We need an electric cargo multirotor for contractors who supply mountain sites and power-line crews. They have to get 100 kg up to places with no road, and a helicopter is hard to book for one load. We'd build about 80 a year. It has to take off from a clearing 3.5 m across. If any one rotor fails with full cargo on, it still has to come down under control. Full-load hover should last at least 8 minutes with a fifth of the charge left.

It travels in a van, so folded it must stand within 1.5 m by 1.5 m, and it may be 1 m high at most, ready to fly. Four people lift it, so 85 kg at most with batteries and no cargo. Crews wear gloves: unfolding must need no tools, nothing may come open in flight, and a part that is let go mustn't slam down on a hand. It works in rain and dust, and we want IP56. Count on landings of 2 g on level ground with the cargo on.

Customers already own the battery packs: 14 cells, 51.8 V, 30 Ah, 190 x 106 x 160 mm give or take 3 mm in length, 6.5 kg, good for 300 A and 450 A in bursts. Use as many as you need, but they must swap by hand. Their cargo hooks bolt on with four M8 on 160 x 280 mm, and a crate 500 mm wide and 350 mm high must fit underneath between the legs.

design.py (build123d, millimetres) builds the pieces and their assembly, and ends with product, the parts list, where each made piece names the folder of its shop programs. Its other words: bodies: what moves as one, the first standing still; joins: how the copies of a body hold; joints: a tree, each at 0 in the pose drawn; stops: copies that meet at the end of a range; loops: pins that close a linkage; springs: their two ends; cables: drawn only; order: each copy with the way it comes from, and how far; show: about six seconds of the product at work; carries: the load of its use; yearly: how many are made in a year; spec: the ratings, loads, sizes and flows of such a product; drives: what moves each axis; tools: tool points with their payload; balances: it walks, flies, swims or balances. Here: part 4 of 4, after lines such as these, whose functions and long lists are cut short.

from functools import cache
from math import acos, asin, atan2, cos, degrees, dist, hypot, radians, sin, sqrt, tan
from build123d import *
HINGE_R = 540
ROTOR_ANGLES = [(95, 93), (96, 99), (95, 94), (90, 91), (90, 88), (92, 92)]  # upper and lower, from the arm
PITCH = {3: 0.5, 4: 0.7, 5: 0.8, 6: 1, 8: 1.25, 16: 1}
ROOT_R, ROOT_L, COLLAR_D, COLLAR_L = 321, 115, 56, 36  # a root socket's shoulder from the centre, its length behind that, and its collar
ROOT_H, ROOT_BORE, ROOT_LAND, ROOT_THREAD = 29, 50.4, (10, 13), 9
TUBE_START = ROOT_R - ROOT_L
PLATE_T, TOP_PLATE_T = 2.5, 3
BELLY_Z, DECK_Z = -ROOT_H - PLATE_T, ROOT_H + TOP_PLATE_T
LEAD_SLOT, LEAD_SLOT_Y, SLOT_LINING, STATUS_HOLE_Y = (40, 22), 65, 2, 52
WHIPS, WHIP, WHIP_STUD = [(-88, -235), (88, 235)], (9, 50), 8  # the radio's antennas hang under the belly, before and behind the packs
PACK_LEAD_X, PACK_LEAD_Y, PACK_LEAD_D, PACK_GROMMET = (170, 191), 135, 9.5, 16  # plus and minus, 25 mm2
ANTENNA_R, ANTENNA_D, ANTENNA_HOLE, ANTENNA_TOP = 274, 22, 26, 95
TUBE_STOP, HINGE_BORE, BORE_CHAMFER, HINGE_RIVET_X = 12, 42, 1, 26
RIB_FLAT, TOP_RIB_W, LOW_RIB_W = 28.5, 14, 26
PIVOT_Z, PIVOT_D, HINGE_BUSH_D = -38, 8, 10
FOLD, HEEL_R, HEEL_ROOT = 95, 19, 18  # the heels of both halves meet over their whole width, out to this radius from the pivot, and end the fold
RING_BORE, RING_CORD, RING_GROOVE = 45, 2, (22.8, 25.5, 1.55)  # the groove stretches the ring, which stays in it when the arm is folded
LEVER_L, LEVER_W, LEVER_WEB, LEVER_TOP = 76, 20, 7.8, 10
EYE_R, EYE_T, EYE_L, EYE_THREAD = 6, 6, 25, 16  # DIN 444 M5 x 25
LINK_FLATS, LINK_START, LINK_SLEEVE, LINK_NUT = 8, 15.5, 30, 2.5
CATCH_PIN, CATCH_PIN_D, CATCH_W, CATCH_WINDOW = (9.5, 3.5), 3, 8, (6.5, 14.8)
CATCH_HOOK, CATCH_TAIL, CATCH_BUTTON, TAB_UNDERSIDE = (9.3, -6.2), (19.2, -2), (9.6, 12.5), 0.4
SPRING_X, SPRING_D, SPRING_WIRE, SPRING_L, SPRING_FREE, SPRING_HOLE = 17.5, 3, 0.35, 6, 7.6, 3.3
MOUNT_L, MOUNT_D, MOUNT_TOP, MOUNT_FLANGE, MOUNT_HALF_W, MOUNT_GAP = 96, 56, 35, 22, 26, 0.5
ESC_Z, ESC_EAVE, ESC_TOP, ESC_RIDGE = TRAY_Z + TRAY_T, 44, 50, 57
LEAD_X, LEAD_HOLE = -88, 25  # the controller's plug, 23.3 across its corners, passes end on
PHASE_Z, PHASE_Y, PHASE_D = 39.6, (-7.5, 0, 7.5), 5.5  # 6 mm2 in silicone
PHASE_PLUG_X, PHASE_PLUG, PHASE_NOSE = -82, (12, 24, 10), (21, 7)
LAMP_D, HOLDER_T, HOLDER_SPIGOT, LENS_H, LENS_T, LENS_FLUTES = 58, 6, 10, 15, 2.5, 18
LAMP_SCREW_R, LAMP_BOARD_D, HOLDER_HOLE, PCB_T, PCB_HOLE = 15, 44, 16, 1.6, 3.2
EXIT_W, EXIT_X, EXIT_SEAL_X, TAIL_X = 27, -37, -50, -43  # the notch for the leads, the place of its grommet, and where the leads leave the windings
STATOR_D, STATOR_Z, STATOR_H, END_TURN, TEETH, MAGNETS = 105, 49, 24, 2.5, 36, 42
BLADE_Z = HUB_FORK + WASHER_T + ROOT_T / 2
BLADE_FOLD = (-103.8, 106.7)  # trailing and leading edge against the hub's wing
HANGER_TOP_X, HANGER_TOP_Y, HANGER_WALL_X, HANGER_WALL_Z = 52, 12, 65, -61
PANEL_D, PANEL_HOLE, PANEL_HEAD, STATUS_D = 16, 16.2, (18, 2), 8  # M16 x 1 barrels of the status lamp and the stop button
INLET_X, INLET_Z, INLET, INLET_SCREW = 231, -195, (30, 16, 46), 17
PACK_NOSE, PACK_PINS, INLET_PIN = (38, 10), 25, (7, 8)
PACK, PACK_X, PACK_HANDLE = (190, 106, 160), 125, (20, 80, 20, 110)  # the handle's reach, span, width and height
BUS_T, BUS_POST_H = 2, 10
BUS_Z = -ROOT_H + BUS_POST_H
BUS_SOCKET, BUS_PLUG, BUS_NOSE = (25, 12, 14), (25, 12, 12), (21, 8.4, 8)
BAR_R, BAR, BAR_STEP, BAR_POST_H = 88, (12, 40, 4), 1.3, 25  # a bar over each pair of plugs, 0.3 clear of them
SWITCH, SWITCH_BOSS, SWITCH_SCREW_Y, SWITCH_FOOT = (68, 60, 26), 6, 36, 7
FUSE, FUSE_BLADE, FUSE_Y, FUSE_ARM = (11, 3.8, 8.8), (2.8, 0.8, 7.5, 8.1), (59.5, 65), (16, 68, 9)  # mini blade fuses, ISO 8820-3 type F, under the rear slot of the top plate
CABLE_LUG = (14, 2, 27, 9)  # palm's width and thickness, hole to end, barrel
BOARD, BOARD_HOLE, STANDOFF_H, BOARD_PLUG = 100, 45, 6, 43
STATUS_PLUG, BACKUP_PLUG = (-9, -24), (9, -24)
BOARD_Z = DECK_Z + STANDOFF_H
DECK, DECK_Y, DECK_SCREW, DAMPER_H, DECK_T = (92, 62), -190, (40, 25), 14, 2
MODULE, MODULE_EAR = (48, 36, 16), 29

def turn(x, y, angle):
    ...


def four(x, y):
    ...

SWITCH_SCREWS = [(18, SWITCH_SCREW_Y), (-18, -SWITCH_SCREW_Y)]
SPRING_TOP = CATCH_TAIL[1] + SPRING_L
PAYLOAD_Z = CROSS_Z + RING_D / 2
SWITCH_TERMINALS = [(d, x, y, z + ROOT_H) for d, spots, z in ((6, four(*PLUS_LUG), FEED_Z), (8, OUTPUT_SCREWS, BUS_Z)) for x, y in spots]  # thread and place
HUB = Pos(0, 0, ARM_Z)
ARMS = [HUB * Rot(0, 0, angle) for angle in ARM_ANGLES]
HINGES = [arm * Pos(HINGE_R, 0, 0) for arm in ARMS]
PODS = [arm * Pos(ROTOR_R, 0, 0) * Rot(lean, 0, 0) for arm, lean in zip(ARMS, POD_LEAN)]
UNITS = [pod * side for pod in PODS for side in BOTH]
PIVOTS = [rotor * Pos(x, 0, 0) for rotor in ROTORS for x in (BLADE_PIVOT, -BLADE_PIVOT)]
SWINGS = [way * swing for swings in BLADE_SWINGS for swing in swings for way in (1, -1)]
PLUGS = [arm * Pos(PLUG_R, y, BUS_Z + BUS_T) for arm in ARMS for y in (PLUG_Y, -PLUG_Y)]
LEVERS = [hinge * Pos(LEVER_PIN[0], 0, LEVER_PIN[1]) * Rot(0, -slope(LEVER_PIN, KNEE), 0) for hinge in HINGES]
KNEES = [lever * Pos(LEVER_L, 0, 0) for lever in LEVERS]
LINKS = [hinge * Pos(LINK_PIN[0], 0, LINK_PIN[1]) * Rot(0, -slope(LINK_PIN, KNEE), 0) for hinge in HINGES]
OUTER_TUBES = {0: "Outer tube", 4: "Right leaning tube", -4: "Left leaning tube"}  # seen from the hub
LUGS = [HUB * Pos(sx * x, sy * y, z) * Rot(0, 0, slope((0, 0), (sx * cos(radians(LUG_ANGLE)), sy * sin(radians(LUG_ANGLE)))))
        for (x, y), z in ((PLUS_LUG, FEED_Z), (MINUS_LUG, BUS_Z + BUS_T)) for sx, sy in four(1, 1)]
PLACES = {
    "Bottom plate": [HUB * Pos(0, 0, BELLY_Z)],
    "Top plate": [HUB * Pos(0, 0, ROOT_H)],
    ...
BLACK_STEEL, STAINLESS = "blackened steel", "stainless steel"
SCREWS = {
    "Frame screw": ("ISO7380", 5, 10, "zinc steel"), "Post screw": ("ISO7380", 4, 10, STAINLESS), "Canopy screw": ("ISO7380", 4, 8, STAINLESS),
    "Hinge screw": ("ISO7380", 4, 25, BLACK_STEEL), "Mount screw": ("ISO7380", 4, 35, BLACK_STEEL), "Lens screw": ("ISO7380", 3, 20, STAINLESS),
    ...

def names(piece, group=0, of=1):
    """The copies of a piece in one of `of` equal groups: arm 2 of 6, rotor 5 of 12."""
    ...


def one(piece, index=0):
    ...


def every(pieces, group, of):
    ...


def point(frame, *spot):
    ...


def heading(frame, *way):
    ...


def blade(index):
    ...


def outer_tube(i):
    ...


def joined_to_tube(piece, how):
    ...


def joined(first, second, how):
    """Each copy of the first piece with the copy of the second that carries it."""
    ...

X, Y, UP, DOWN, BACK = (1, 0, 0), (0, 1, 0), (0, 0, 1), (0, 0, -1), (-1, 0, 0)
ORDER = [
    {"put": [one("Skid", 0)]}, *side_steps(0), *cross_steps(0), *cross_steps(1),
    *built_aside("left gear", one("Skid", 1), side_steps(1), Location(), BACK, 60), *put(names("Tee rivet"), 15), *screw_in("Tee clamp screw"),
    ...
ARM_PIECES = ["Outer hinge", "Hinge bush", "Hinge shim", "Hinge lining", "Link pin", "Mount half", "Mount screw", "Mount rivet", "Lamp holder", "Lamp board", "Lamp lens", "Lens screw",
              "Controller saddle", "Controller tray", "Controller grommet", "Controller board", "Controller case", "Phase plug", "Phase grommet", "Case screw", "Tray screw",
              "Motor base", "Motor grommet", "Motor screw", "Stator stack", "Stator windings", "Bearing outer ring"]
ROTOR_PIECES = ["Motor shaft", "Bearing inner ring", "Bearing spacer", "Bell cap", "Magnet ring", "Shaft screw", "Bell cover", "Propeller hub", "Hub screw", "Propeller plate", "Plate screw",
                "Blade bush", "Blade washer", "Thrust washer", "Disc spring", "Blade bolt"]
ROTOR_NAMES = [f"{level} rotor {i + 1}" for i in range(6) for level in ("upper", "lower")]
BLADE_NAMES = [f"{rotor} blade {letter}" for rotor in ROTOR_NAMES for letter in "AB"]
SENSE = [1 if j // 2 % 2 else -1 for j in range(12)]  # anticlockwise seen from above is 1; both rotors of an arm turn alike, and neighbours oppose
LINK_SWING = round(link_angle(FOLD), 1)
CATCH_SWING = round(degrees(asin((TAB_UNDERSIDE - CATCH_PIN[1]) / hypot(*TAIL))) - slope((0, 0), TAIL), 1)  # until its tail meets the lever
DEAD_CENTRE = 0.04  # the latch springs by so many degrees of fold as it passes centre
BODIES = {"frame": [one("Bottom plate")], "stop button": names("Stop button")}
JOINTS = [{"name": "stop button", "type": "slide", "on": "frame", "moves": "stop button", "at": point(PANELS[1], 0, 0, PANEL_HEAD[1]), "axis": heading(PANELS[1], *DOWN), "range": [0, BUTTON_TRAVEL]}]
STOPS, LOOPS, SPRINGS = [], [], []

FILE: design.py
for i, hinge in enumerate(HINGES):
    n, sleeves, catch = i + 1, [one("Outer hinge", i), one("Inner hinge", i)], [one("Safety catch", i), one("Latch lever", i)]
    freed = {f"catch {n}": CATCH_SWING}
    BODIES[f"arm {n}"] = [outer_tube(i), *every(ARM_PIECES, i, 6), *names("Hinge screw", i, 6)[2:], one("Hinge rivet", 2 * i + 1)]
    BODIES[f"lever {n}"] = [one("Latch lever", i), one("Lever pin", 2 * i + 1), one("Catch pin", i), one("Catch spring", i)]
    BODIES[f"link {n}"] = every(["Latch link", "Link nut", "Link eye", "Knee eye"], i, 6)
    BODIES[f"catch {n}"] = [one("Safety catch", i)]
    JOINTS += [
        {"name": f"arm fold {n}", "type": "hinge", "on": "frame", "moves": f"arm {n}", "at": point(hinge, 0, 0, PIVOT_Z), "axis": heading(hinge, *Y), "range": [-DEAD_CENTRE, FOLD],
         "after": {**freed, f"latch {n}": 30}},
        {"name": f"latch {n}", "type": "hinge", "on": f"arm {n}", "moves": f"link {n}", "at": point(LINKS[i], 0, 0, 0), "axis": heading(hinge, 0, -1, 0), "range": [0, LINK_SWING],
         "after": freed, "holds_by": "hand"},  # shut, it is held past centre and by the safety catch; only the folded arm swings
        {"name": f"latch lever {n}", "type": "hinge", "on": "frame", "moves": f"lever {n}", "at": point(LEVERS[i], 0, 0, 0), "axis": heading(hinge, 0, -1, 0)},
        {"name": f"catch {n}", "type": "hinge", "on": f"lever {n}", "moves": f"catch {n}", "at": point(KNEES[i], CATCH_PIN[0], 0, CATCH_PIN[1]), "axis": heading(hinge, 0, -1, 0), "range": [0, CATCH_SWING]}]
    LOOPS.append({"between": [f"link {n}", f"lever {n}"], "at": point(KNEES[i], 0, 0, 0), "axis": heading(hinge, *Y)})
    STOPS += [{"joint": f"latch {n}", "at": 0, "between": [one("Knee eye", i), sleeves[0]]}, {"joint": f"latch {n}", "at": LINK_SWING, "between": sleeves},
              *[{"joint": f"catch {n}", "at": end, "between": catch} for end in (0, CATCH_SWING)]]
    SPRINGS.append({"copy": one("Catch spring", i), "from": [f"catch {n}", point(KNEES[i], SPRING_X, 0, CATCH_TAIL[1])], "to": [f"lever {n}", point(KNEES[i], SPRING_X, 0, SPRING_TOP)]})

for j, rotor in enumerate(ROTOR_NAMES):
    axis = heading(PODS[j // 2], 0, 0, SENSE[j])
    BODIES[rotor] = every(ROTOR_PIECES, j, 12)
    JOINTS.append({"name": rotor, "type": "hinge", "on": f"arm {j // 2 + 1}", "moves": rotor, "at": point(UNITS[j], 0, 0, STATOR_Z + STATOR_H / 2), "axis": axis})
    for b in (2 * j, 2 * j + 1):
        BODIES[BLADE_NAMES[b]] = [blade(b)]
        JOINTS.append({"name": BLADE_NAMES[b], "type": "hinge", "on": rotor, "moves": BLADE_NAMES[b], "at": point(PIVOTS[b], 0, 0, BLADE_Z), "axis": axis,
                       "range": [round(end - SENSE[j] * SWINGS[b], 1) for end in BLADE_FOLD], "holds_by": [one("Thrust washer", b), blade(b)]})

JOINS = [
    *joined("Root socket", "Inner tube", "glue"), *joined("Root pad", "Root socket", "glue"), *joined_to_tube("Controller saddle", "glue"),
    *joined("Inner hinge", "Inner tube", "glue"), *joined_to_tube("Outer hinge", "glue"), *joined_to_tube("Mount half", "clamp"),
    *joined("Hinge bush", "Outer hinge", "press"), *joined("Hinge shim", "Outer hinge", "glue"), *joined("Hinge lining", "Hinge shim", "glue"),
    *joined("Link pin", "Outer hinge", "press"), *joined("Catch pin", "Latch lever", "press"),
    *[[one("Lever pin", 2 * i + k), one(piece, i), "press"] for i in range(6) for k, piece in enumerate(("Inner hinge", "Latch lever"))],
    *joined_to_tube("Lamp holder", "glue"), *joined("Controller grommet", "Controller tray", "snap"),
    *joined("Controller board", "Controller tray", "glue"), *joined("Flight controller", "Avionics deck", "glue"),  # thermal tape and foam tape, which peel off
    *joined("Stator stack", "Motor base", "glue"), *joined("Magnet ring", "Bell cap", "glue"),
    *joined("Bearing outer ring", "Motor base", "press"), *joined("Bearing inner ring", "Motor shaft", "press"),
    *joined("Canopy lug", "Canopy", "glue"), *joined("Canopy seal", "Canopy", "glue"), *joined("Antenna grommet", "Canopy", "snap"),
    *joined("Lead grommet", "Bottom plate", "snap"), *joined("Status grommet", "Bottom plate", "snap"), *joined("Phase grommet", "Controller tray", "glue"),
    *joined("Motor grommet", "Motor base", "glue"), *joined("Slot grommet", "Top plate", "snap"), *joined("Post grommet", "Bay floor", "snap"),
    *joined("Gate nut", "Pack gate", "press"), *joined("Bay liner", "Bay floor", "glue"),
    *[[one("Pack cushion", k), angle, "glue"] for k, angle in enumerate(names("Pack stop") + names("Pack gate"))],
    *joined("Skid tee", "Skid", "glue"), *joined("Leg", "Skid tee", "glue"), *joined("Cross tee", "Leg", "glue"), *joined("Leg socket", "Leg", "clamp"),
    *joined("Foot", "Skid", "press"),  # the rubber is stretched on
    *[[one("Cross tee", k), one("Cross tube", c), "clamp"] for k, c in enumerate((0, 1, 1, 0))],
    *joined("Payload ring", "Cross tube", "glue"), *joined("Middle sleeve", "Cross tube", "glue"), *joined("Side sleeve", "Cross tube", "glue"),
    *joined("Pack plug", "Pack inlet", "press"), *joined("Controller plug", "Bus socket", "press"), *joined("Tap fuse", "Main switch", "press"),
    *joined("Phase plug", "Controller board", "press"),  # plugs and fuses are held by their sprung contacts and pulled by hand, the power plugs once their bar or strap is off
    *joined("Bus socket", "Plus ring", "solder"), *joined("Bus socket", "Minus ring", "solder"), *joined("Status lens", "Status lamp", "glue"),
    *joined("Clinch nut", "Minus ring", "press"), *joined("Plug strap", "Pack plug", "tie"),
    *[[one("Battery strap", s), one("Battery pack", k), "tie"] for k, s in enumerate((0, 1, 1, 0))]]  # drawn tight by a cam buckle

# Supply rails
#   51.8 V, sized at the 44 V of spent packs and 176 kg: 715 A in loaded hover, 780 A with one rotor out, and 1730 A for ten seconds at the motors' peak torque.
#     Four 14S 30 Ah packs (300 A, 450 A peak), each with its fuse > keyed anti-spark plugs and inlets > 25 mm2 pairs (179 A in hover, 433 A peak) > crimped lugs >
#     an input of its own on the main switch > plus ring; return by the minus ring. Each input blocks both ways until its own pack is in, so an empty inlet is dead.
#     Each of the 12 motors: ring > keyed socket and plug > 10 AWG pair in the arm (60 A in hover, 144 A peak) > its controller > keyed plug >
#     the motor's three 6 mm2 tails (82 A in hover, 94 A rated, 147 A peak).
#     The stop button and the radio's motor cut each have a lead of their own to the main switch; either opens it and stops all drives. No brakes, no encoders.
#   The switch has two auxiliary outputs, which any pack feeds and the stop inputs leave on. Each has a 3 A fuse at the tap, and a 1 mm2 pair through a lined slot:
#   5.2 V, 3 A: first output > avionics supply > flight controller > RTK receiver and radio (each with two antennas, by coax); 1.14 A in all.
#   12 V, 5 A: second output > power manager > signal board > six tip lamps and the status lamp, each behind its own fuse, 0.62 A in all.
#   5 V, 2 A: the signal board's regulator > the flight controller's second inlet, to which it changes over if the first fails.
#   Throttle: flight controller > signal board > one PWM lead to each controller. CAN: flight controller > main switch with its current sensor, terminated at both ends.
RED, BLACK = "#c0281e rubber", "black rubber"
WIRE_Z, COAX_Z = BOARD_Z + PCB_T + 1.75, DECK_Z + 1.35
LOOM_R, LOOM_START, LOOM_PITCH, LOOM_TURNS = 16, HINGE_R + 130, 100, 2  # the leads are twisted in the outer tube, which gives 80 mm; the fold takes 45
BUNDLE_D, BUNDLE_Z, BUNDLE_HALF_L = 16.5, -11, 70  # a braided sleeve keeps them together, near the pivot, as they cross the split
LANES = [{"plus": (20, 2.6, 2.6), "minus": (-10, 2.6, -2.6), "PWM": (72, 0, 6)},  # degrees round the tube and place in the sleeve, for the upper and the lower drive
         {"plus": (160, -2.6, 2.6), "minus": (190, -2.6, -2.6), "PWM": (108, -6, 0)}]
LAMP_LANE = (48, 6, 0)


def board_plugs(i):
    """Where the upper drive's, the lower drive's and the lamp's leads of an arm plug into the signal board, and which way they leave."""
    if i % 3 == 0:
        spots, way = [(BOARD_PLUG, y) for y in (0, -11, 11)], (1, 0)
    else:
        spots, way = [(x, BOARD_PLUG) for x in ((28, 36, 20), (-28, -20, -36))[i % 3 - 1]], (0, 1)
    s = 1 if i < 3 else -1
    return [(s * x, s * y) for x, y in spots], (s * way[0], s * way[1], 0)


def cable(d, finish, *runs):
    """Runs are (body, frame, (point, direction), ...)."""
    return {"d": d, "finish": finish, "through": [[body, point(frame, *spot), heading(frame, *way)] for body, frame, *spots in runs for spot, way in spots]}


def over_split(i, y=0, z=0):
    spots = [((HINGE_R + x, y, BUNDLE_Z + z), X) for x in (-BUNDLE_HALF_L, -TUBE_STOP, TUBE_STOP, BUNDLE_HALF_L)]
    return [("frame", ARMS[i], *spots[:2]), (f"arm {i + 1}", ARMS[i], *spots[2:])]


def through_arm(i, lane):
    (angle, *place), lead = lane, LOOM_PITCH / radians(360)
    coil = [((LOOM_START + LOOM_PITCH * k / 3, *turn(LOOM_R, 0, angle + 120 * k)), (lead, *turn(0, LOOM_R, angle + 120 * k)) if 0 < k < 3 * LOOM_TURNS else X)
            for k in range(3 * LOOM_TURNS + 1)]
    return [("frame", ARMS[i], *[((r, *turn(LOOM_R, 0, angle)), X) for r in (TUBE_START, ROOT_R)]), *over_split(i, *place), (f"arm {i + 1}", ARMS[i], *coil)]


def from_board(i, k, lane):
    spots, way = board_plugs(i)
    y = turn(0.8 * LOOM_R, 0, lane[0])[0]
    return [("frame", HUB, ((*spots[k], WIRE_Z), way)), ("frame", ARMS[i], ((104, y, 38), (1, 0, -0.25)), ((160, y, 22), (1, 0, -0.25)))]


def into_controller(j, dx, dy, start):
    x = LEAD_X + dx
    return f"arm {j // 2 + 1}", UNITS[j], ((x - 22 + start, dy, start), X), ((x, dy, 22), UP), ((x, dy, ESC_Z + 4), UP)


CABLES = []
for j, unit in enumerate(UNITS):
    i, lane = j // 2, LANES[j % 2]
    for pole, finish, dy in (("plus", RED, 2.6), ("minus", BLACK, -2.6)):
        CABLES.append(cable(5, finish, ("frame", PLUGS[j], ((BUS_PLUG[0] / 2, 0, BUS_SOCKET[2] + BUS_PLUG[2] / 2 + dy), X)), *through_arm(i, lane[pole]), into_controller(j, 2, dy, 3)))
    CABLES.append(cable(3.5, BLACK, *from_board(i, j % 2, lane["PWM"]), *through_arm(i, lane["PWM"]), into_controller(j, -3.5, 0, 8)))
    for y in PHASE_Y:
        CABLES.append(cable(PHASE_D, BLACK, (f"arm {i + 1}", unit, *[((x, y, PHASE_Z), X) for x in (PHASE_PLUG_X + PHASE_PLUG[0], TAIL_X)])))
for i, pod in enumerate(PODS):
    CABLES.append(cable(BUNDLE_D, "black fabric", *over_split(i)))
    CABLES.append(cable(3.5, BLACK, *from_board(i, 2, LAMP_LANE), *through_arm(i, LAMP_LANE),
                        (f"arm {i + 1}", pod, ((-60, *turn(LOOM_R, 0, LAMP_LANE[0])), X), ((30, 0, 0), X), ((MOUNT_L / 2 + HOLDER_T, 0, 0), X))))
for k, (sx, sy) in enumerate(four(1, 1)):
    corner = lambda *spots: ("frame", HUB, *[((sx * x, sy * y, z), (sx * u, sy * v, w)) for (x, y, z), (u, v, w) in spots])
    for pole, (finish, s, y, hole_x) in enumerate(zip((RED, BLACK), (-1, 1), (131, 141), PACK_LEAD_X)):
        z = INLET_Z + s * PACK_PINS / 2
        CABLES.append(cable(PACK_LEAD_D, finish, corner(((PACK_X + PACK[0] / 2, 50, z), (1, 1, 0)), ((254, 100, z), Y), ((254, 126, z), Y))))
        loop = [((INLET_X - INLET[0] / 2, PACK_LEAD_Y - 2, z), BACK), ((155, y, INLET_Z + s * 6), (-1, 0, 0.1)), ((114, y, -148), UP), ((hole_x - 25, y, -95), (1, 0, 0.7)),
                ((hole_x, PACK_LEAD_Y, -50), UP), ((hole_x, PACK_LEAD_Y, -ROOT_H), UP), ((hole_x - 30, PACK_LEAD_Y - 26, 10), (-1, -0.85, 0))]
        CABLES.append(cable(PACK_LEAD_D, BLACK, corner(*loop), ("frame", LUGS[4 * pole + k], ((CABLE_LUG[2], 0, CABLE_LUG[3] / 2), BACK))))
        if finish == RED:  # a shrink sleeve stiffens the plus lead at the inlet
            CABLES.append(cable(PACK_LEAD_D + 1, RED, corner(*loop[:2])))
hub_cable = lambda d, finish, *spots: CABLES.append(cable(d, finish, ("frame", HUB, *spots)))
FRONT, RING_TOP, SWITCH_PORT_Z = (0, -1, 0), BUS_Z + BUS_T, -16
port = lambda x: ((x, DECK_Y + 23.5, DECK_Z + DAMPER_H + DECK_T + 8), FRONT)  # of the flight controller
under_groove = lambda x: [((x, y, 50.1), FRONT) for y in (-78, -120)]
for s in (1, -1):
    hub_cable(2.5, BLACK, ((s * (ANTENNA_R - ANTENNA_D / 2), 0, COAX_Z), (-s, 0, 0)), ((s * 205, 0, COAX_Z), (-s, 0, 0)), ((s * 170, -35, COAX_Z), (-s, -1.3, 0)),
              ((s * 120, -88, COAX_Z), (-s, -0.3, 0)), ((s * 24, -110, 38), (-s, 0, 0)))
from_panel = lambda s: [((0, s * 94, HANGER_WALL_Z), (0, -s, 0)), ((0, s * 76, HANGER_WALL_Z), (0, -s, 0)), ((0, s * STATUS_HOLE_Y, -37), UP), ((0, s * STATUS_HOLE_Y, -27), UP)]
hub_cable(3.5, BLACK, *from_panel(1), ((0, STATUS_HOLE_Y, SWITCH[2] - FUSE_ARM[2] - ROOT_H), UP))
hub_cable(3.5, BLACK, *from_panel(-1), ((0, -LEAD_SLOT_Y, 29), UP), ((-4, -50, 46), Y), ((*STATUS_PLUG, WIRE_Z), (0, 1, -0.2)))
# the switch's own return, and its outputs: to the power manager and on to the signal board
from_switch = lambda x, s=-1, y=LEAD_SLOT_Y: [((x, s * SWITCH[1] / 2, SWITCH_PORT_Z), (0, s, 0)), ((x, s * y, 24), UP)]
hub_cable(5, BLACK, ((-16, 108, RING_TOP), (0, -1, 0.7)), ((-16, 80, -8), FRONT), ((-16, SWITCH[1] / 2, SWITCH_PORT_Z), FRONT))
for x, finish in ((10.5, RED), (14, BLACK)):
    hub_cable(3, finish, *from_switch(x, 1, 63), ((x, 82, 43), Y))
hub_cable(3.5, RED, ((-16, 82, 42), FRONT), ((0, BOARD_PLUG, WIRE_Z), FRONT))
# to the avionics supply and on to the flight controller
hub_cable(3, RED, *from_switch(9, y=62), ((29, -66, 46), (1, -0.3, 0)), ((52, -73, 46), X), ((66.5, -66.3, 44), (0.5, 0.87, 0)))
hub_cable(3, BLACK, *from_switch(12.5, y=67), ((32, -72, 46), (1, -0.3, 0)), ((55, -78, 46), X), ((72, -69.5, 44), (0.5, 0.87, 0)))
hub_cable(3.5, RED, ((82, -75.3, 42), (-0.5, -0.87, 0)), ((45, -122, 46), (-0.5, -0.87, 0.15)), port(25))
# signal board, RTK receiver and radio to the flight controller
hub_cable(3.5, BLACK, ((0, -BOARD_PLUG, WIRE_Z), FRONT), *under_groove(2), port(-5))
hub_cable(3, RED, ((*BACKUP_PLUG, WIRE_Z), (0, -1, 0.3)), *under_groove(7), port(5))
hub_cable(3.5, BLACK, ((14, -118, 41), FRONT), port(15))
hub_cable(3.5, BLACK, ((-82, -75.3, 42), (0.5, -0.87, 0)), ((-45, -122, 46), (0.5, -0.87, 0.15)), port(-25))
# main switch: CAN from the flight controller, and the radio's motor cut
hub_cable(3, BLACK, *from_switch(-5), ((-6, -84, 50.1), FRONT), under_groove(-6)[1], port(-15))
hub_cable(3, BLACK, *from_switch(-9, y=68), ((-29, -75, 46), (-1, -0.3, 0)), ((-54, -78, 46), BACK), ((-70, -68.3, 44), (-0.5, 0.87, 0)))
# the radio's coax, down through both slots to the antennas under the belly
radio_port = lambda x: (point(HUB.inverse() * PLACES["Radio"][0], x, -MODULE[1] / 2, 3), (0.87, 0.5, 0))
to_whip = lambda x, y, s: [((x * 0.35, s * 150, 12), (x / 250, s, 0)), ((x * 0.8, y - s * 22, 6), (x / 120, s, -0.4)), ((x, y, BELLY_Z + WHIP_STUD), DOWN)]
hub_cable(2.5, BLACK, radio_port(-16), ((-46, -54, 35), (1, -0.2, 0)), ((-24, -60.5, 38), (1, -0.3, 0)), ((-12.2, -63.5, 25), DOWN), ((-18, -84, 8), (-0.2, -1, 0)), *to_whip(*WHIPS[0], -1))
hub_cable(2.5, BLACK, radio_port(0), ((-40, -10, 35), (0.5, 1, 0)), ((-12, 54, 35.3), Y), ((-12, 65, 24), DOWN), ((-6, 84, 8), (0.4, 1, 0)), *to_whip(*WHIPS[1], 1))

ANODISED, BLACK_PAINT, CARBON, BLADE_GREY = "#1d1d1f anodised", "#1d1d1f paint", "#303032 paint", "#4a4644 plastic"
AL6061, AL7075, LAMINATE = "aluminium 6061-T6", "aluminium 7075-T6", "phenolic laminate"

MADE = {
    "Canopy": ("ASA", "#f5423c plastic"), "Canopy lug": (AL6061, "aluminium"), "Root pad": ("foam", BLACK),
    "Bottom plate": (AL7075, CARBON), "Top plate": (AL7075, CARBON), "Spacer post": (AL6061, ANODISED),
    "Root socket": (AL6061, ANODISED), "Controller saddle": (AL6061, ANODISED), "Thrust washer": ("stainless steel 304", STAINLESS),
    "Inner tube": (AL7075, CARBON), **dict.fromkeys(OUTER_TUBES.values(), (AL7075, CARBON)), "Inner hinge": (AL6061, ANODISED), "Outer hinge": (AL6061, ANODISED),
    "Latch lever": (AL6061, ANODISED), "Safety catch": (AL6061, ANODISED), "Catch spring": ("stainless steel 304", STAINLESS), "Mount half": (AL6061, ANODISED),
    "Lamp holder": (AL6061, ANODISED), "Lamp board": ("FR4", "white plastic"), "Lamp lens": ("PC", "clear"),
    "Controller tray": ("aluminium 5052-H32", ANODISED), "Controller case": ("aluminium A356", BLACK_PAINT), "Phase grommet": ("rubber EPDM", BLACK), "Motor grommet": ("rubber EPDM", BLACK), "Bearing spacer": (AL6061, "aluminium"),
    "Motor base": (AL6061, ANODISED), "Motor shaft": ("stainless steel 420", STAINLESS), "Bell cap": (AL6061, ANODISED), "Bell cover": ("aluminium 5052-H32", ANODISED),
    "Propeller hub": (AL7075, ANODISED), "Propeller plate": (AL7075, ANODISED), "Blade bush": ("stainless steel 303", STAINLESS),
    "CW blade": ("PPS-GF40", BLADE_GREY), "CCW blade": ("PPS-GF40", BLADE_GREY),
    "Skid": (AL7075, CARBON), "Leg": (AL7075, CARBON), "Cross tube": (AL7075, CARBON), "Foot": ("rubber EPDM", BLACK),
    "Skid tee": ("aluminium A356", BLACK_PAINT), "Cross tee": ("aluminium A356", BLACK_PAINT), "Leg socket": ("aluminium A356", CARBON),
    "Payload ring": (AL6061, ANODISED), "Middle sleeve": ("rubber EPDM", BLACK), "Side sleeve": ("rubber EPDM", BLACK), "Payload plate": (AL7075, ANODISED),
    "Bay wall": (LAMINATE, "#262628 plastic"), "Bay floor": (AL7075, ANODISED), "Bay rail": (AL6061, ANODISED), "Bay hanger": (AL6061, "#606062 anodised"),
    "Pack stop": (AL6061, ANODISED), "Pack gate": (AL6061, ANODISED), "Bay post": (AL6061, ANODISED),
    "Plus ring": ("copper", "copper"), "Minus ring": ("copper", "copper"),
    "Plug bar": (LAMINATE, "#262628 plastic"), "Signal board": ("FR4", "green plastic"), "Avionics deck": (LAMINATE, "#262628 plastic")}


def bought(name, material, finish, grams, *threads, **more):
    """threads: (male, d, from, to)."""
    listed = [{"male": male, "d": d, "pitch": PITCH[d], "from": list(a), "to": list(b)} for male, d, a, b in threads]
    return {"bought": name, "material": material, "finish": finish, "grams": grams, **({"threads": listed} if listed else {}), **more}


def stud_and_hole(d, height, stud):
    return (True, d, (0, 0, 0), (0, 0, -stud)), (False, d, (0, 0, height), (0, 0, 1.5))


MOTOR = "frameless brushless outrunner motor 105 x 24, 100 KV, 52 V, 9 N m rated, 14 N m peak"
INLET_NAME = "keyed anti-spark battery inlet, 2 poles, 250 A, 500 A peak, IP67"
LAMP, BUTTON = "panel indicator lamp 16 mm, LED, 12 V DC 20 mA, white", "panel push button 16 mm, latching, flush, 3 A"
BARREL = (True, PANEL_D, (0, 0, 0), (0, 0, -15))
EYE = (True, 5, (0, 0, EYE_THREAD - EYE_L), (0, 0, -EYE_L))
PACK_GRAMS = 6500
BOUGHT = {
    **{name: {"bought": f"{standard} M{d}x{length}", "finish": finish} for name, (standard, d, length, finish) in SCREWS.items()},
    "Hanger nut": {"bought": "ISO10511 M4"}, "Bus nut": {"bought": "ISO10511 M4"}, "Bar nut": {"bought": "ISO10511 M4"}, "Hinge washer": {"bought": "ISO7089 M6", "finish": BLACK_STEEL}, "Hinge nut": {"bought": "ISO7040 M6", "finish": BLACK_STEEL},
    "Lever pin": {"bought": f"ISO2338 5x{LEVER_W}", "finish": STAINLESS}, "Link pin": {"bought": f"ISO2338 5x{TOP_RIB_W}", "finish": STAINLESS},
    "Rubber ring": {"bought": f"ORING {RING_BORE}x{RING_CORD}"}, "Catch pin": {"bought": f"ISO2338 {CATCH_PIN_D}x{LEVER_W}", "finish": STAINLESS}, "Link nut": {"bought": "ISO4035 M5", "finish": STAINLESS},
    "Spring seat": {"bought": "ISO7089 M8", "finish": BLACK_STEEL}, "Antenna nut": {"bought": "ISO4035 M6", "finish": STAINLESS}, "Gate nut": {"bought": "CLINCH M5"},
    "Clinch nut": {"bought": "CLINCH M6"}, "Lug washer": {"bought": "ISO7089 M6", "finish": STAINLESS}, "Terminal washer": {"bought": "ISO7089 M8", "finish": STAINLESS},
    "Latch link": bought("hexagon turnbuckle nut M5 x 30, right and left hand, stainless", "stainless steel 303", STAINLESS, 8.5, (False, 5, (0, 0, 0), (0, 0, LINK_SLEEVE))),
    "Link eye": bought("eye bolt DIN 444 B, M5 x 25, stainless", "stainless steel 304", STAINLESS, 7, EYE),
    "Knee eye": bought("eye bolt DIN 444 B, M5 x 25, left hand, stainless", "stainless steel 304", STAINLESS, 7, EYE),
    "Bearing outer ring": {"bought": "BEARING 6001"}, "Bearing inner ring": {"bought": "BEARING 6001"},
    "Hinge pin": bought("shoulder screw 8 x 30, M6, ISO 7379, 12.9", "alloy steel 12.9", BLACK_STEEL, 19, (True, 6, (0, 0, -2.6), (0, 0, -11))),
    "Hinge bush": bought("wrapped composite bush 8 x 10 x 12", "mild steel strip with sintered bronze and PTFE lining", "tin-plated steel", 2.5),
    "Hinge shim": bought("shim ring 8.2 x 18 x 0.3, stainless, picked from 0.05 to 0.5 in steps of 0.05", "stainless steel 304", STAINLESS, 0.5),
    "Hinge lining": bought("friction washer 8.2 x 18 x 1, friction 0.4", "aramid fibre in phenolic resin", "dark grey plastic", 0.4),
    "Hinge spring": bought("disc spring DIN 2093 A, 16 x 8.2 x 0.9, 1010 N", "spring steel 51CrV4", BLACK_STEEL, 1.05, flexible=True),
    "Gate screw": bought("knurled thumb screw M5 x 8, with collar, head 20 x 11.5, with locking patch", "stainless steel 303", STAINLESS, 15.2, (True, 5, (0, 0, 0), (0, 0, -8))),
    "Pack cushion": bought("self-adhesive closed-cell foam tape 12 x 6, cut to length", "EPDM foam", BLACK, 1.5, flexible=True),
    "Bay liner": bought("self-adhesive UHMW-PE slide film 0.5, cut to size", "UHMW-PE", "black plastic", 19),
    "Blade washer": bought("PTFE washer 12.2 x 30 x 1", "PTFE", "dark grey plastic", 1.3),
    "Disc spring": bought("disc spring DIN 2093 C, 25 x 12.2 x 0.7, 600 N, stainless", "stainless spring steel 301", STAINLESS, 2.05, flexible=True),
    **{name: bought("closed-end blind rivet 4 x 8, dome, aluminium, grip 3 to 5", "aluminium AlMg3.5", ANODISED, 0.7, set=True)
       for name in ("Root rivet", "Hinge rivet", "Mount rivet", "Leg rivet", "Tee rivet", "Stop rivet")},
    "Canopy seal": bought("self-adhesive closed-cell foam tape 10 x 5, cut to length", "EPDM foam", BLACK, 2.1, flexible=True),
    "Antenna grommet": bought("rubber grommet for a 26 mm hole, 26 x 21.5, 2 mm panel", "rubber", BLACK, 2, flexible=True),
    "Controller grommet": bought("slit rubber sleeve grommet for a 25 mm hole, 25 x 12, 2 mm panel", "rubber", BLACK, 5, flexible=True),
    "Slot grommet": bought("oval rubber grommet for a 40 x 22 slot, 3 mm panel", "rubber", BLACK, 2.2, flexible=True),
    "Post grommet": bought("rubber grommet for a 16 mm hole, 16 x 12, 2.5 mm panel", "rubber", BLACK, 1.1, flexible=True),
    "Lead grommet": bought("rubber grommet for a 16 mm hole, 16 x 9.5, 2.5 mm panel", "rubber", BLACK, 1, flexible=True),
    "Status grommet": bought("rubber grommet for a 6 mm hole, 6 x 3.5, 2.5 mm panel", "rubber", BLACK, 0.2, flexible=True),
    "Stator stack": bought(MOTOR, "laminated silicon steel on an aluminium spider", "steel", 504),
    "Stator windings": bought(MOTOR, "copper, varnished", "copper", 235),
    "Magnet ring": bought(MOTOR, "steel ring with neodymium magnets", "#2a2826 paint", 284),
    "Controller board": bought("speed controller board, field-oriented, 60 V, 100 A, limited to 150 A, PWM input, coated", "FR4", "green paint", 98),
    "Phase plug": bought("keyed motor plug, 3 poles, 100 A, 180 A peak", "PA6", "yellow plastic", 11),
    "Antenna": bought("GNSS helix antenna, M3 stud", "ASA", "black plastic", 22, (True, 3, (0, 0, 0), (0, 0, -TOP_PLATE_T))),
    "Radio antenna": bought("stub antenna 2.4 GHz, M6 stud, with coax", "TPU", "black plastic", 9, (True, 6, (0, 0, 0), (0, 0, WHIP_STUD))),
    "Tap fuse": bought("mini blade fuse 3 A, 70 V DC", "PA6", "violet plastic", 0.6),
    "Status lamp": bought(LAMP, "aluminium", ANODISED, 8, BARREL), "Status lens": bought(LAMP, "PC", "white plastic", 0.3),
    "Stop switch": bought(BUTTON, "stainless steel 304", STAINLESS, 13.7, BARREL), "Stop button": bought(BUTTON, "stainless steel 304", "#c0281e paint", 2.3),
    "Panel nut": bought("panel nut M16 x 1", "nickel brass", "nickel", 2.4, (False, PANEL_D, (0, 0, 0), (0, 0, 3))),
    "Cable lug": bought("tubular crimp lug 25 mm2, M6, tinned", "copper", "tin", 6.6),
    "Battery pack": bought("semi-solid lithium battery pack 14S 51.8 V 30 Ah, 10 C, 15 C peak, shrink-wrapped, with handle, protection, fuse and thermistor", "lithium pouch cells", "#202022 plastic", PACK_GRAMS),
    "Battery strap": bought("webbing strap 25 mm with cam buckle", "fabric", "black fabric", 45, flexible=True),
    "Plug strap": bought("hook-and-loop strap 10 mm, cut to length", "fabric", "black fabric", 3, flexible=True),
    "Pack inlet": bought(INLET_NAME, "PA6", "black plastic", 42, *[(False, 3, (0, -8, z), (0, 8, z)) for z in (-INLET_SCREW, INLET_SCREW)]),
    "Inlet pin": bought(INLET_NAME, "copper, gold-plated", "gold", 2.7),
    "Pack plug": bought("keyed anti-spark battery plug, 2 poles, 250 A, 500 A peak, IP67", "PA6", "black plastic", 32),
    "Bus socket": bought("keyed power socket, 2 poles, 90 A, 180 A peak, solder pins", "PA6", "yellow plastic", 10),
    "Controller plug": bought("keyed power plug, 2 poles, 90 A, 180 A peak, side entry", "PA6", "yellow plastic", 11),
    "Main switch": bought("solid-state main switch and battery combiner 60 V, four reverse-blocking inputs of 250 A, 2000 A peak in all, insulated, "
                          "with current sensor, two fused auxiliary outputs, two stop inputs and CAN", "PBT-GF30 on an aluminium base", "dark grey plastic", 450,
                          *[(False, d, (x, y, z), (x, y, z - 9)) for d, x, y, z in SWITCH_TERMINALS], *[(False, 4, (x, y, 0), (x, y, SWITCH_FOOT)) for x, y in SWITCH_SCREWS]),
    "Bus post": bought("nylon hexagon standoff M4 x 10, male and female", "PA6", "white plastic", 0.6, *stud_and_hole(4, BUS_POST_H, 8)),
    "Bar post": bought("nylon hexagon standoff M4 x 25, male and female", "PA6", "white plastic", 1, *stud_and_hole(4, BAR_POST_H, 8)),
    "Board standoff": bought("brass hexagon standoff M3 x 6, male and female", "brass", "brass", 1.2, *stud_and_hole(3, STANDOFF_H, 4)),
    "Deck damper": bought("silicone gel damper 8 x 14, M3 male and female, 0.4 N/mm", "silicone", BLACK, 1.8, *stud_and_hole(3, DAMPER_H, 4)),  # the deck rides at 20 Hz, under the rotors' 30 to 70
    "Flight controller": bought("flight controller 5 V 2.5 W with gyros, compass, barometer, two supply inlets and 14 PWM outputs", "aluminium", "dark grey paint", 90),
    "Power manager": bought("DC-DC power module 60 V to 12 V 5 A, fused", "aluminium", "black paint", 55),
    "Avionics supply": bought("DC-DC power module 60 V to 5.2 V 3 A, fused", "aluminium", "black paint", 45),
    "RTK receiver": bought("RTK satellite receiver module, two antennas, 5 V 1.2 W", "aluminium", "black paint", 45),
    "Radio": bought("radio receiver and data link module 5 V 2 W, two antenna sockets", "aluminium", "black paint", 50)}

SPIN = {rotor: 1080 + SENSE[j] * (90 - ROTOR_ANGLES[j // 2][j % 2]) for j, rotor in enumerate(ROTOR_NAMES)}
STOWED = {name: SENSE[b // 2] * ((-88 if b % 2 else 88) - SWINGS[b]) for b, name in enumerate(BLADE_NAMES)}
LATCHES, CATCHES = ([f"{joint} {i + 1}" for i in range(6)] for joint in ("latch", "catch"))

product = {
    "name": "Coaxial heavy-lift cargo hexacopter",
    "yearly": 80,
    "pieces": {**{name: {"folder": name.lower().replace(" ", "_"), "material": material, "finish": finish} for name, (material, finish) in MADE.items()}, **BOUGHT},
    "bodies": BODIES,
    "joins": JOINS,
    "joints": JOINTS,
    "stops": STOPS,
    "loops": LOOPS,
    "springs": SPRINGS,
    # At 176 kg, as drawn with leads and cargo, hover takes 2890 rpm and 7.8 N m a rotor, 87% of rated. The peak torque takes 147 A of the controller's 150,
    # and gives 3880 rpm (spent packs allow 4100) and 1.8 times that weight. The controller limits the speed.
    "drives": [{"joint": rotor, "by": [one("Stator stack", j), one("Magnet ring", j)], "rated": 9, "peak": 14, "speed": 4200 * 6, "brake": False} for j, rotor in enumerate(ROTOR_NAMES)],
    "tools": [{"on": one("Payload plate"), "at": [0, 0, PAYLOAD_Z], "payload_kg": 100}],
    "balances": True,
    "cables": CABLES,
    "order": ORDER,
    "carries": [{"on": [one("Payload plate")], "newtons": 981}],
    "show": [{"move": SPIN, "seconds": 3, "steady": True}, {"move": {**STOWED, **dict.fromkeys(CATCHES, CATCH_SWING)}, "seconds": 0.7},
             {"move": dict.fromkeys(LATCHES, LINK_SWING), "seconds": 1.2}, {"move": dict.fromkeys(LATCHES, 0), "seconds": 1.2},
             {"move": dict.fromkeys(BLADE_NAMES + CATCHES, 0), "seconds": 0.6}],
    "spec": {"grams": 39600 + 4 * PACK_GRAMS, "size": [None, None, 840], "volts": 51.8, "ip": 56},
}
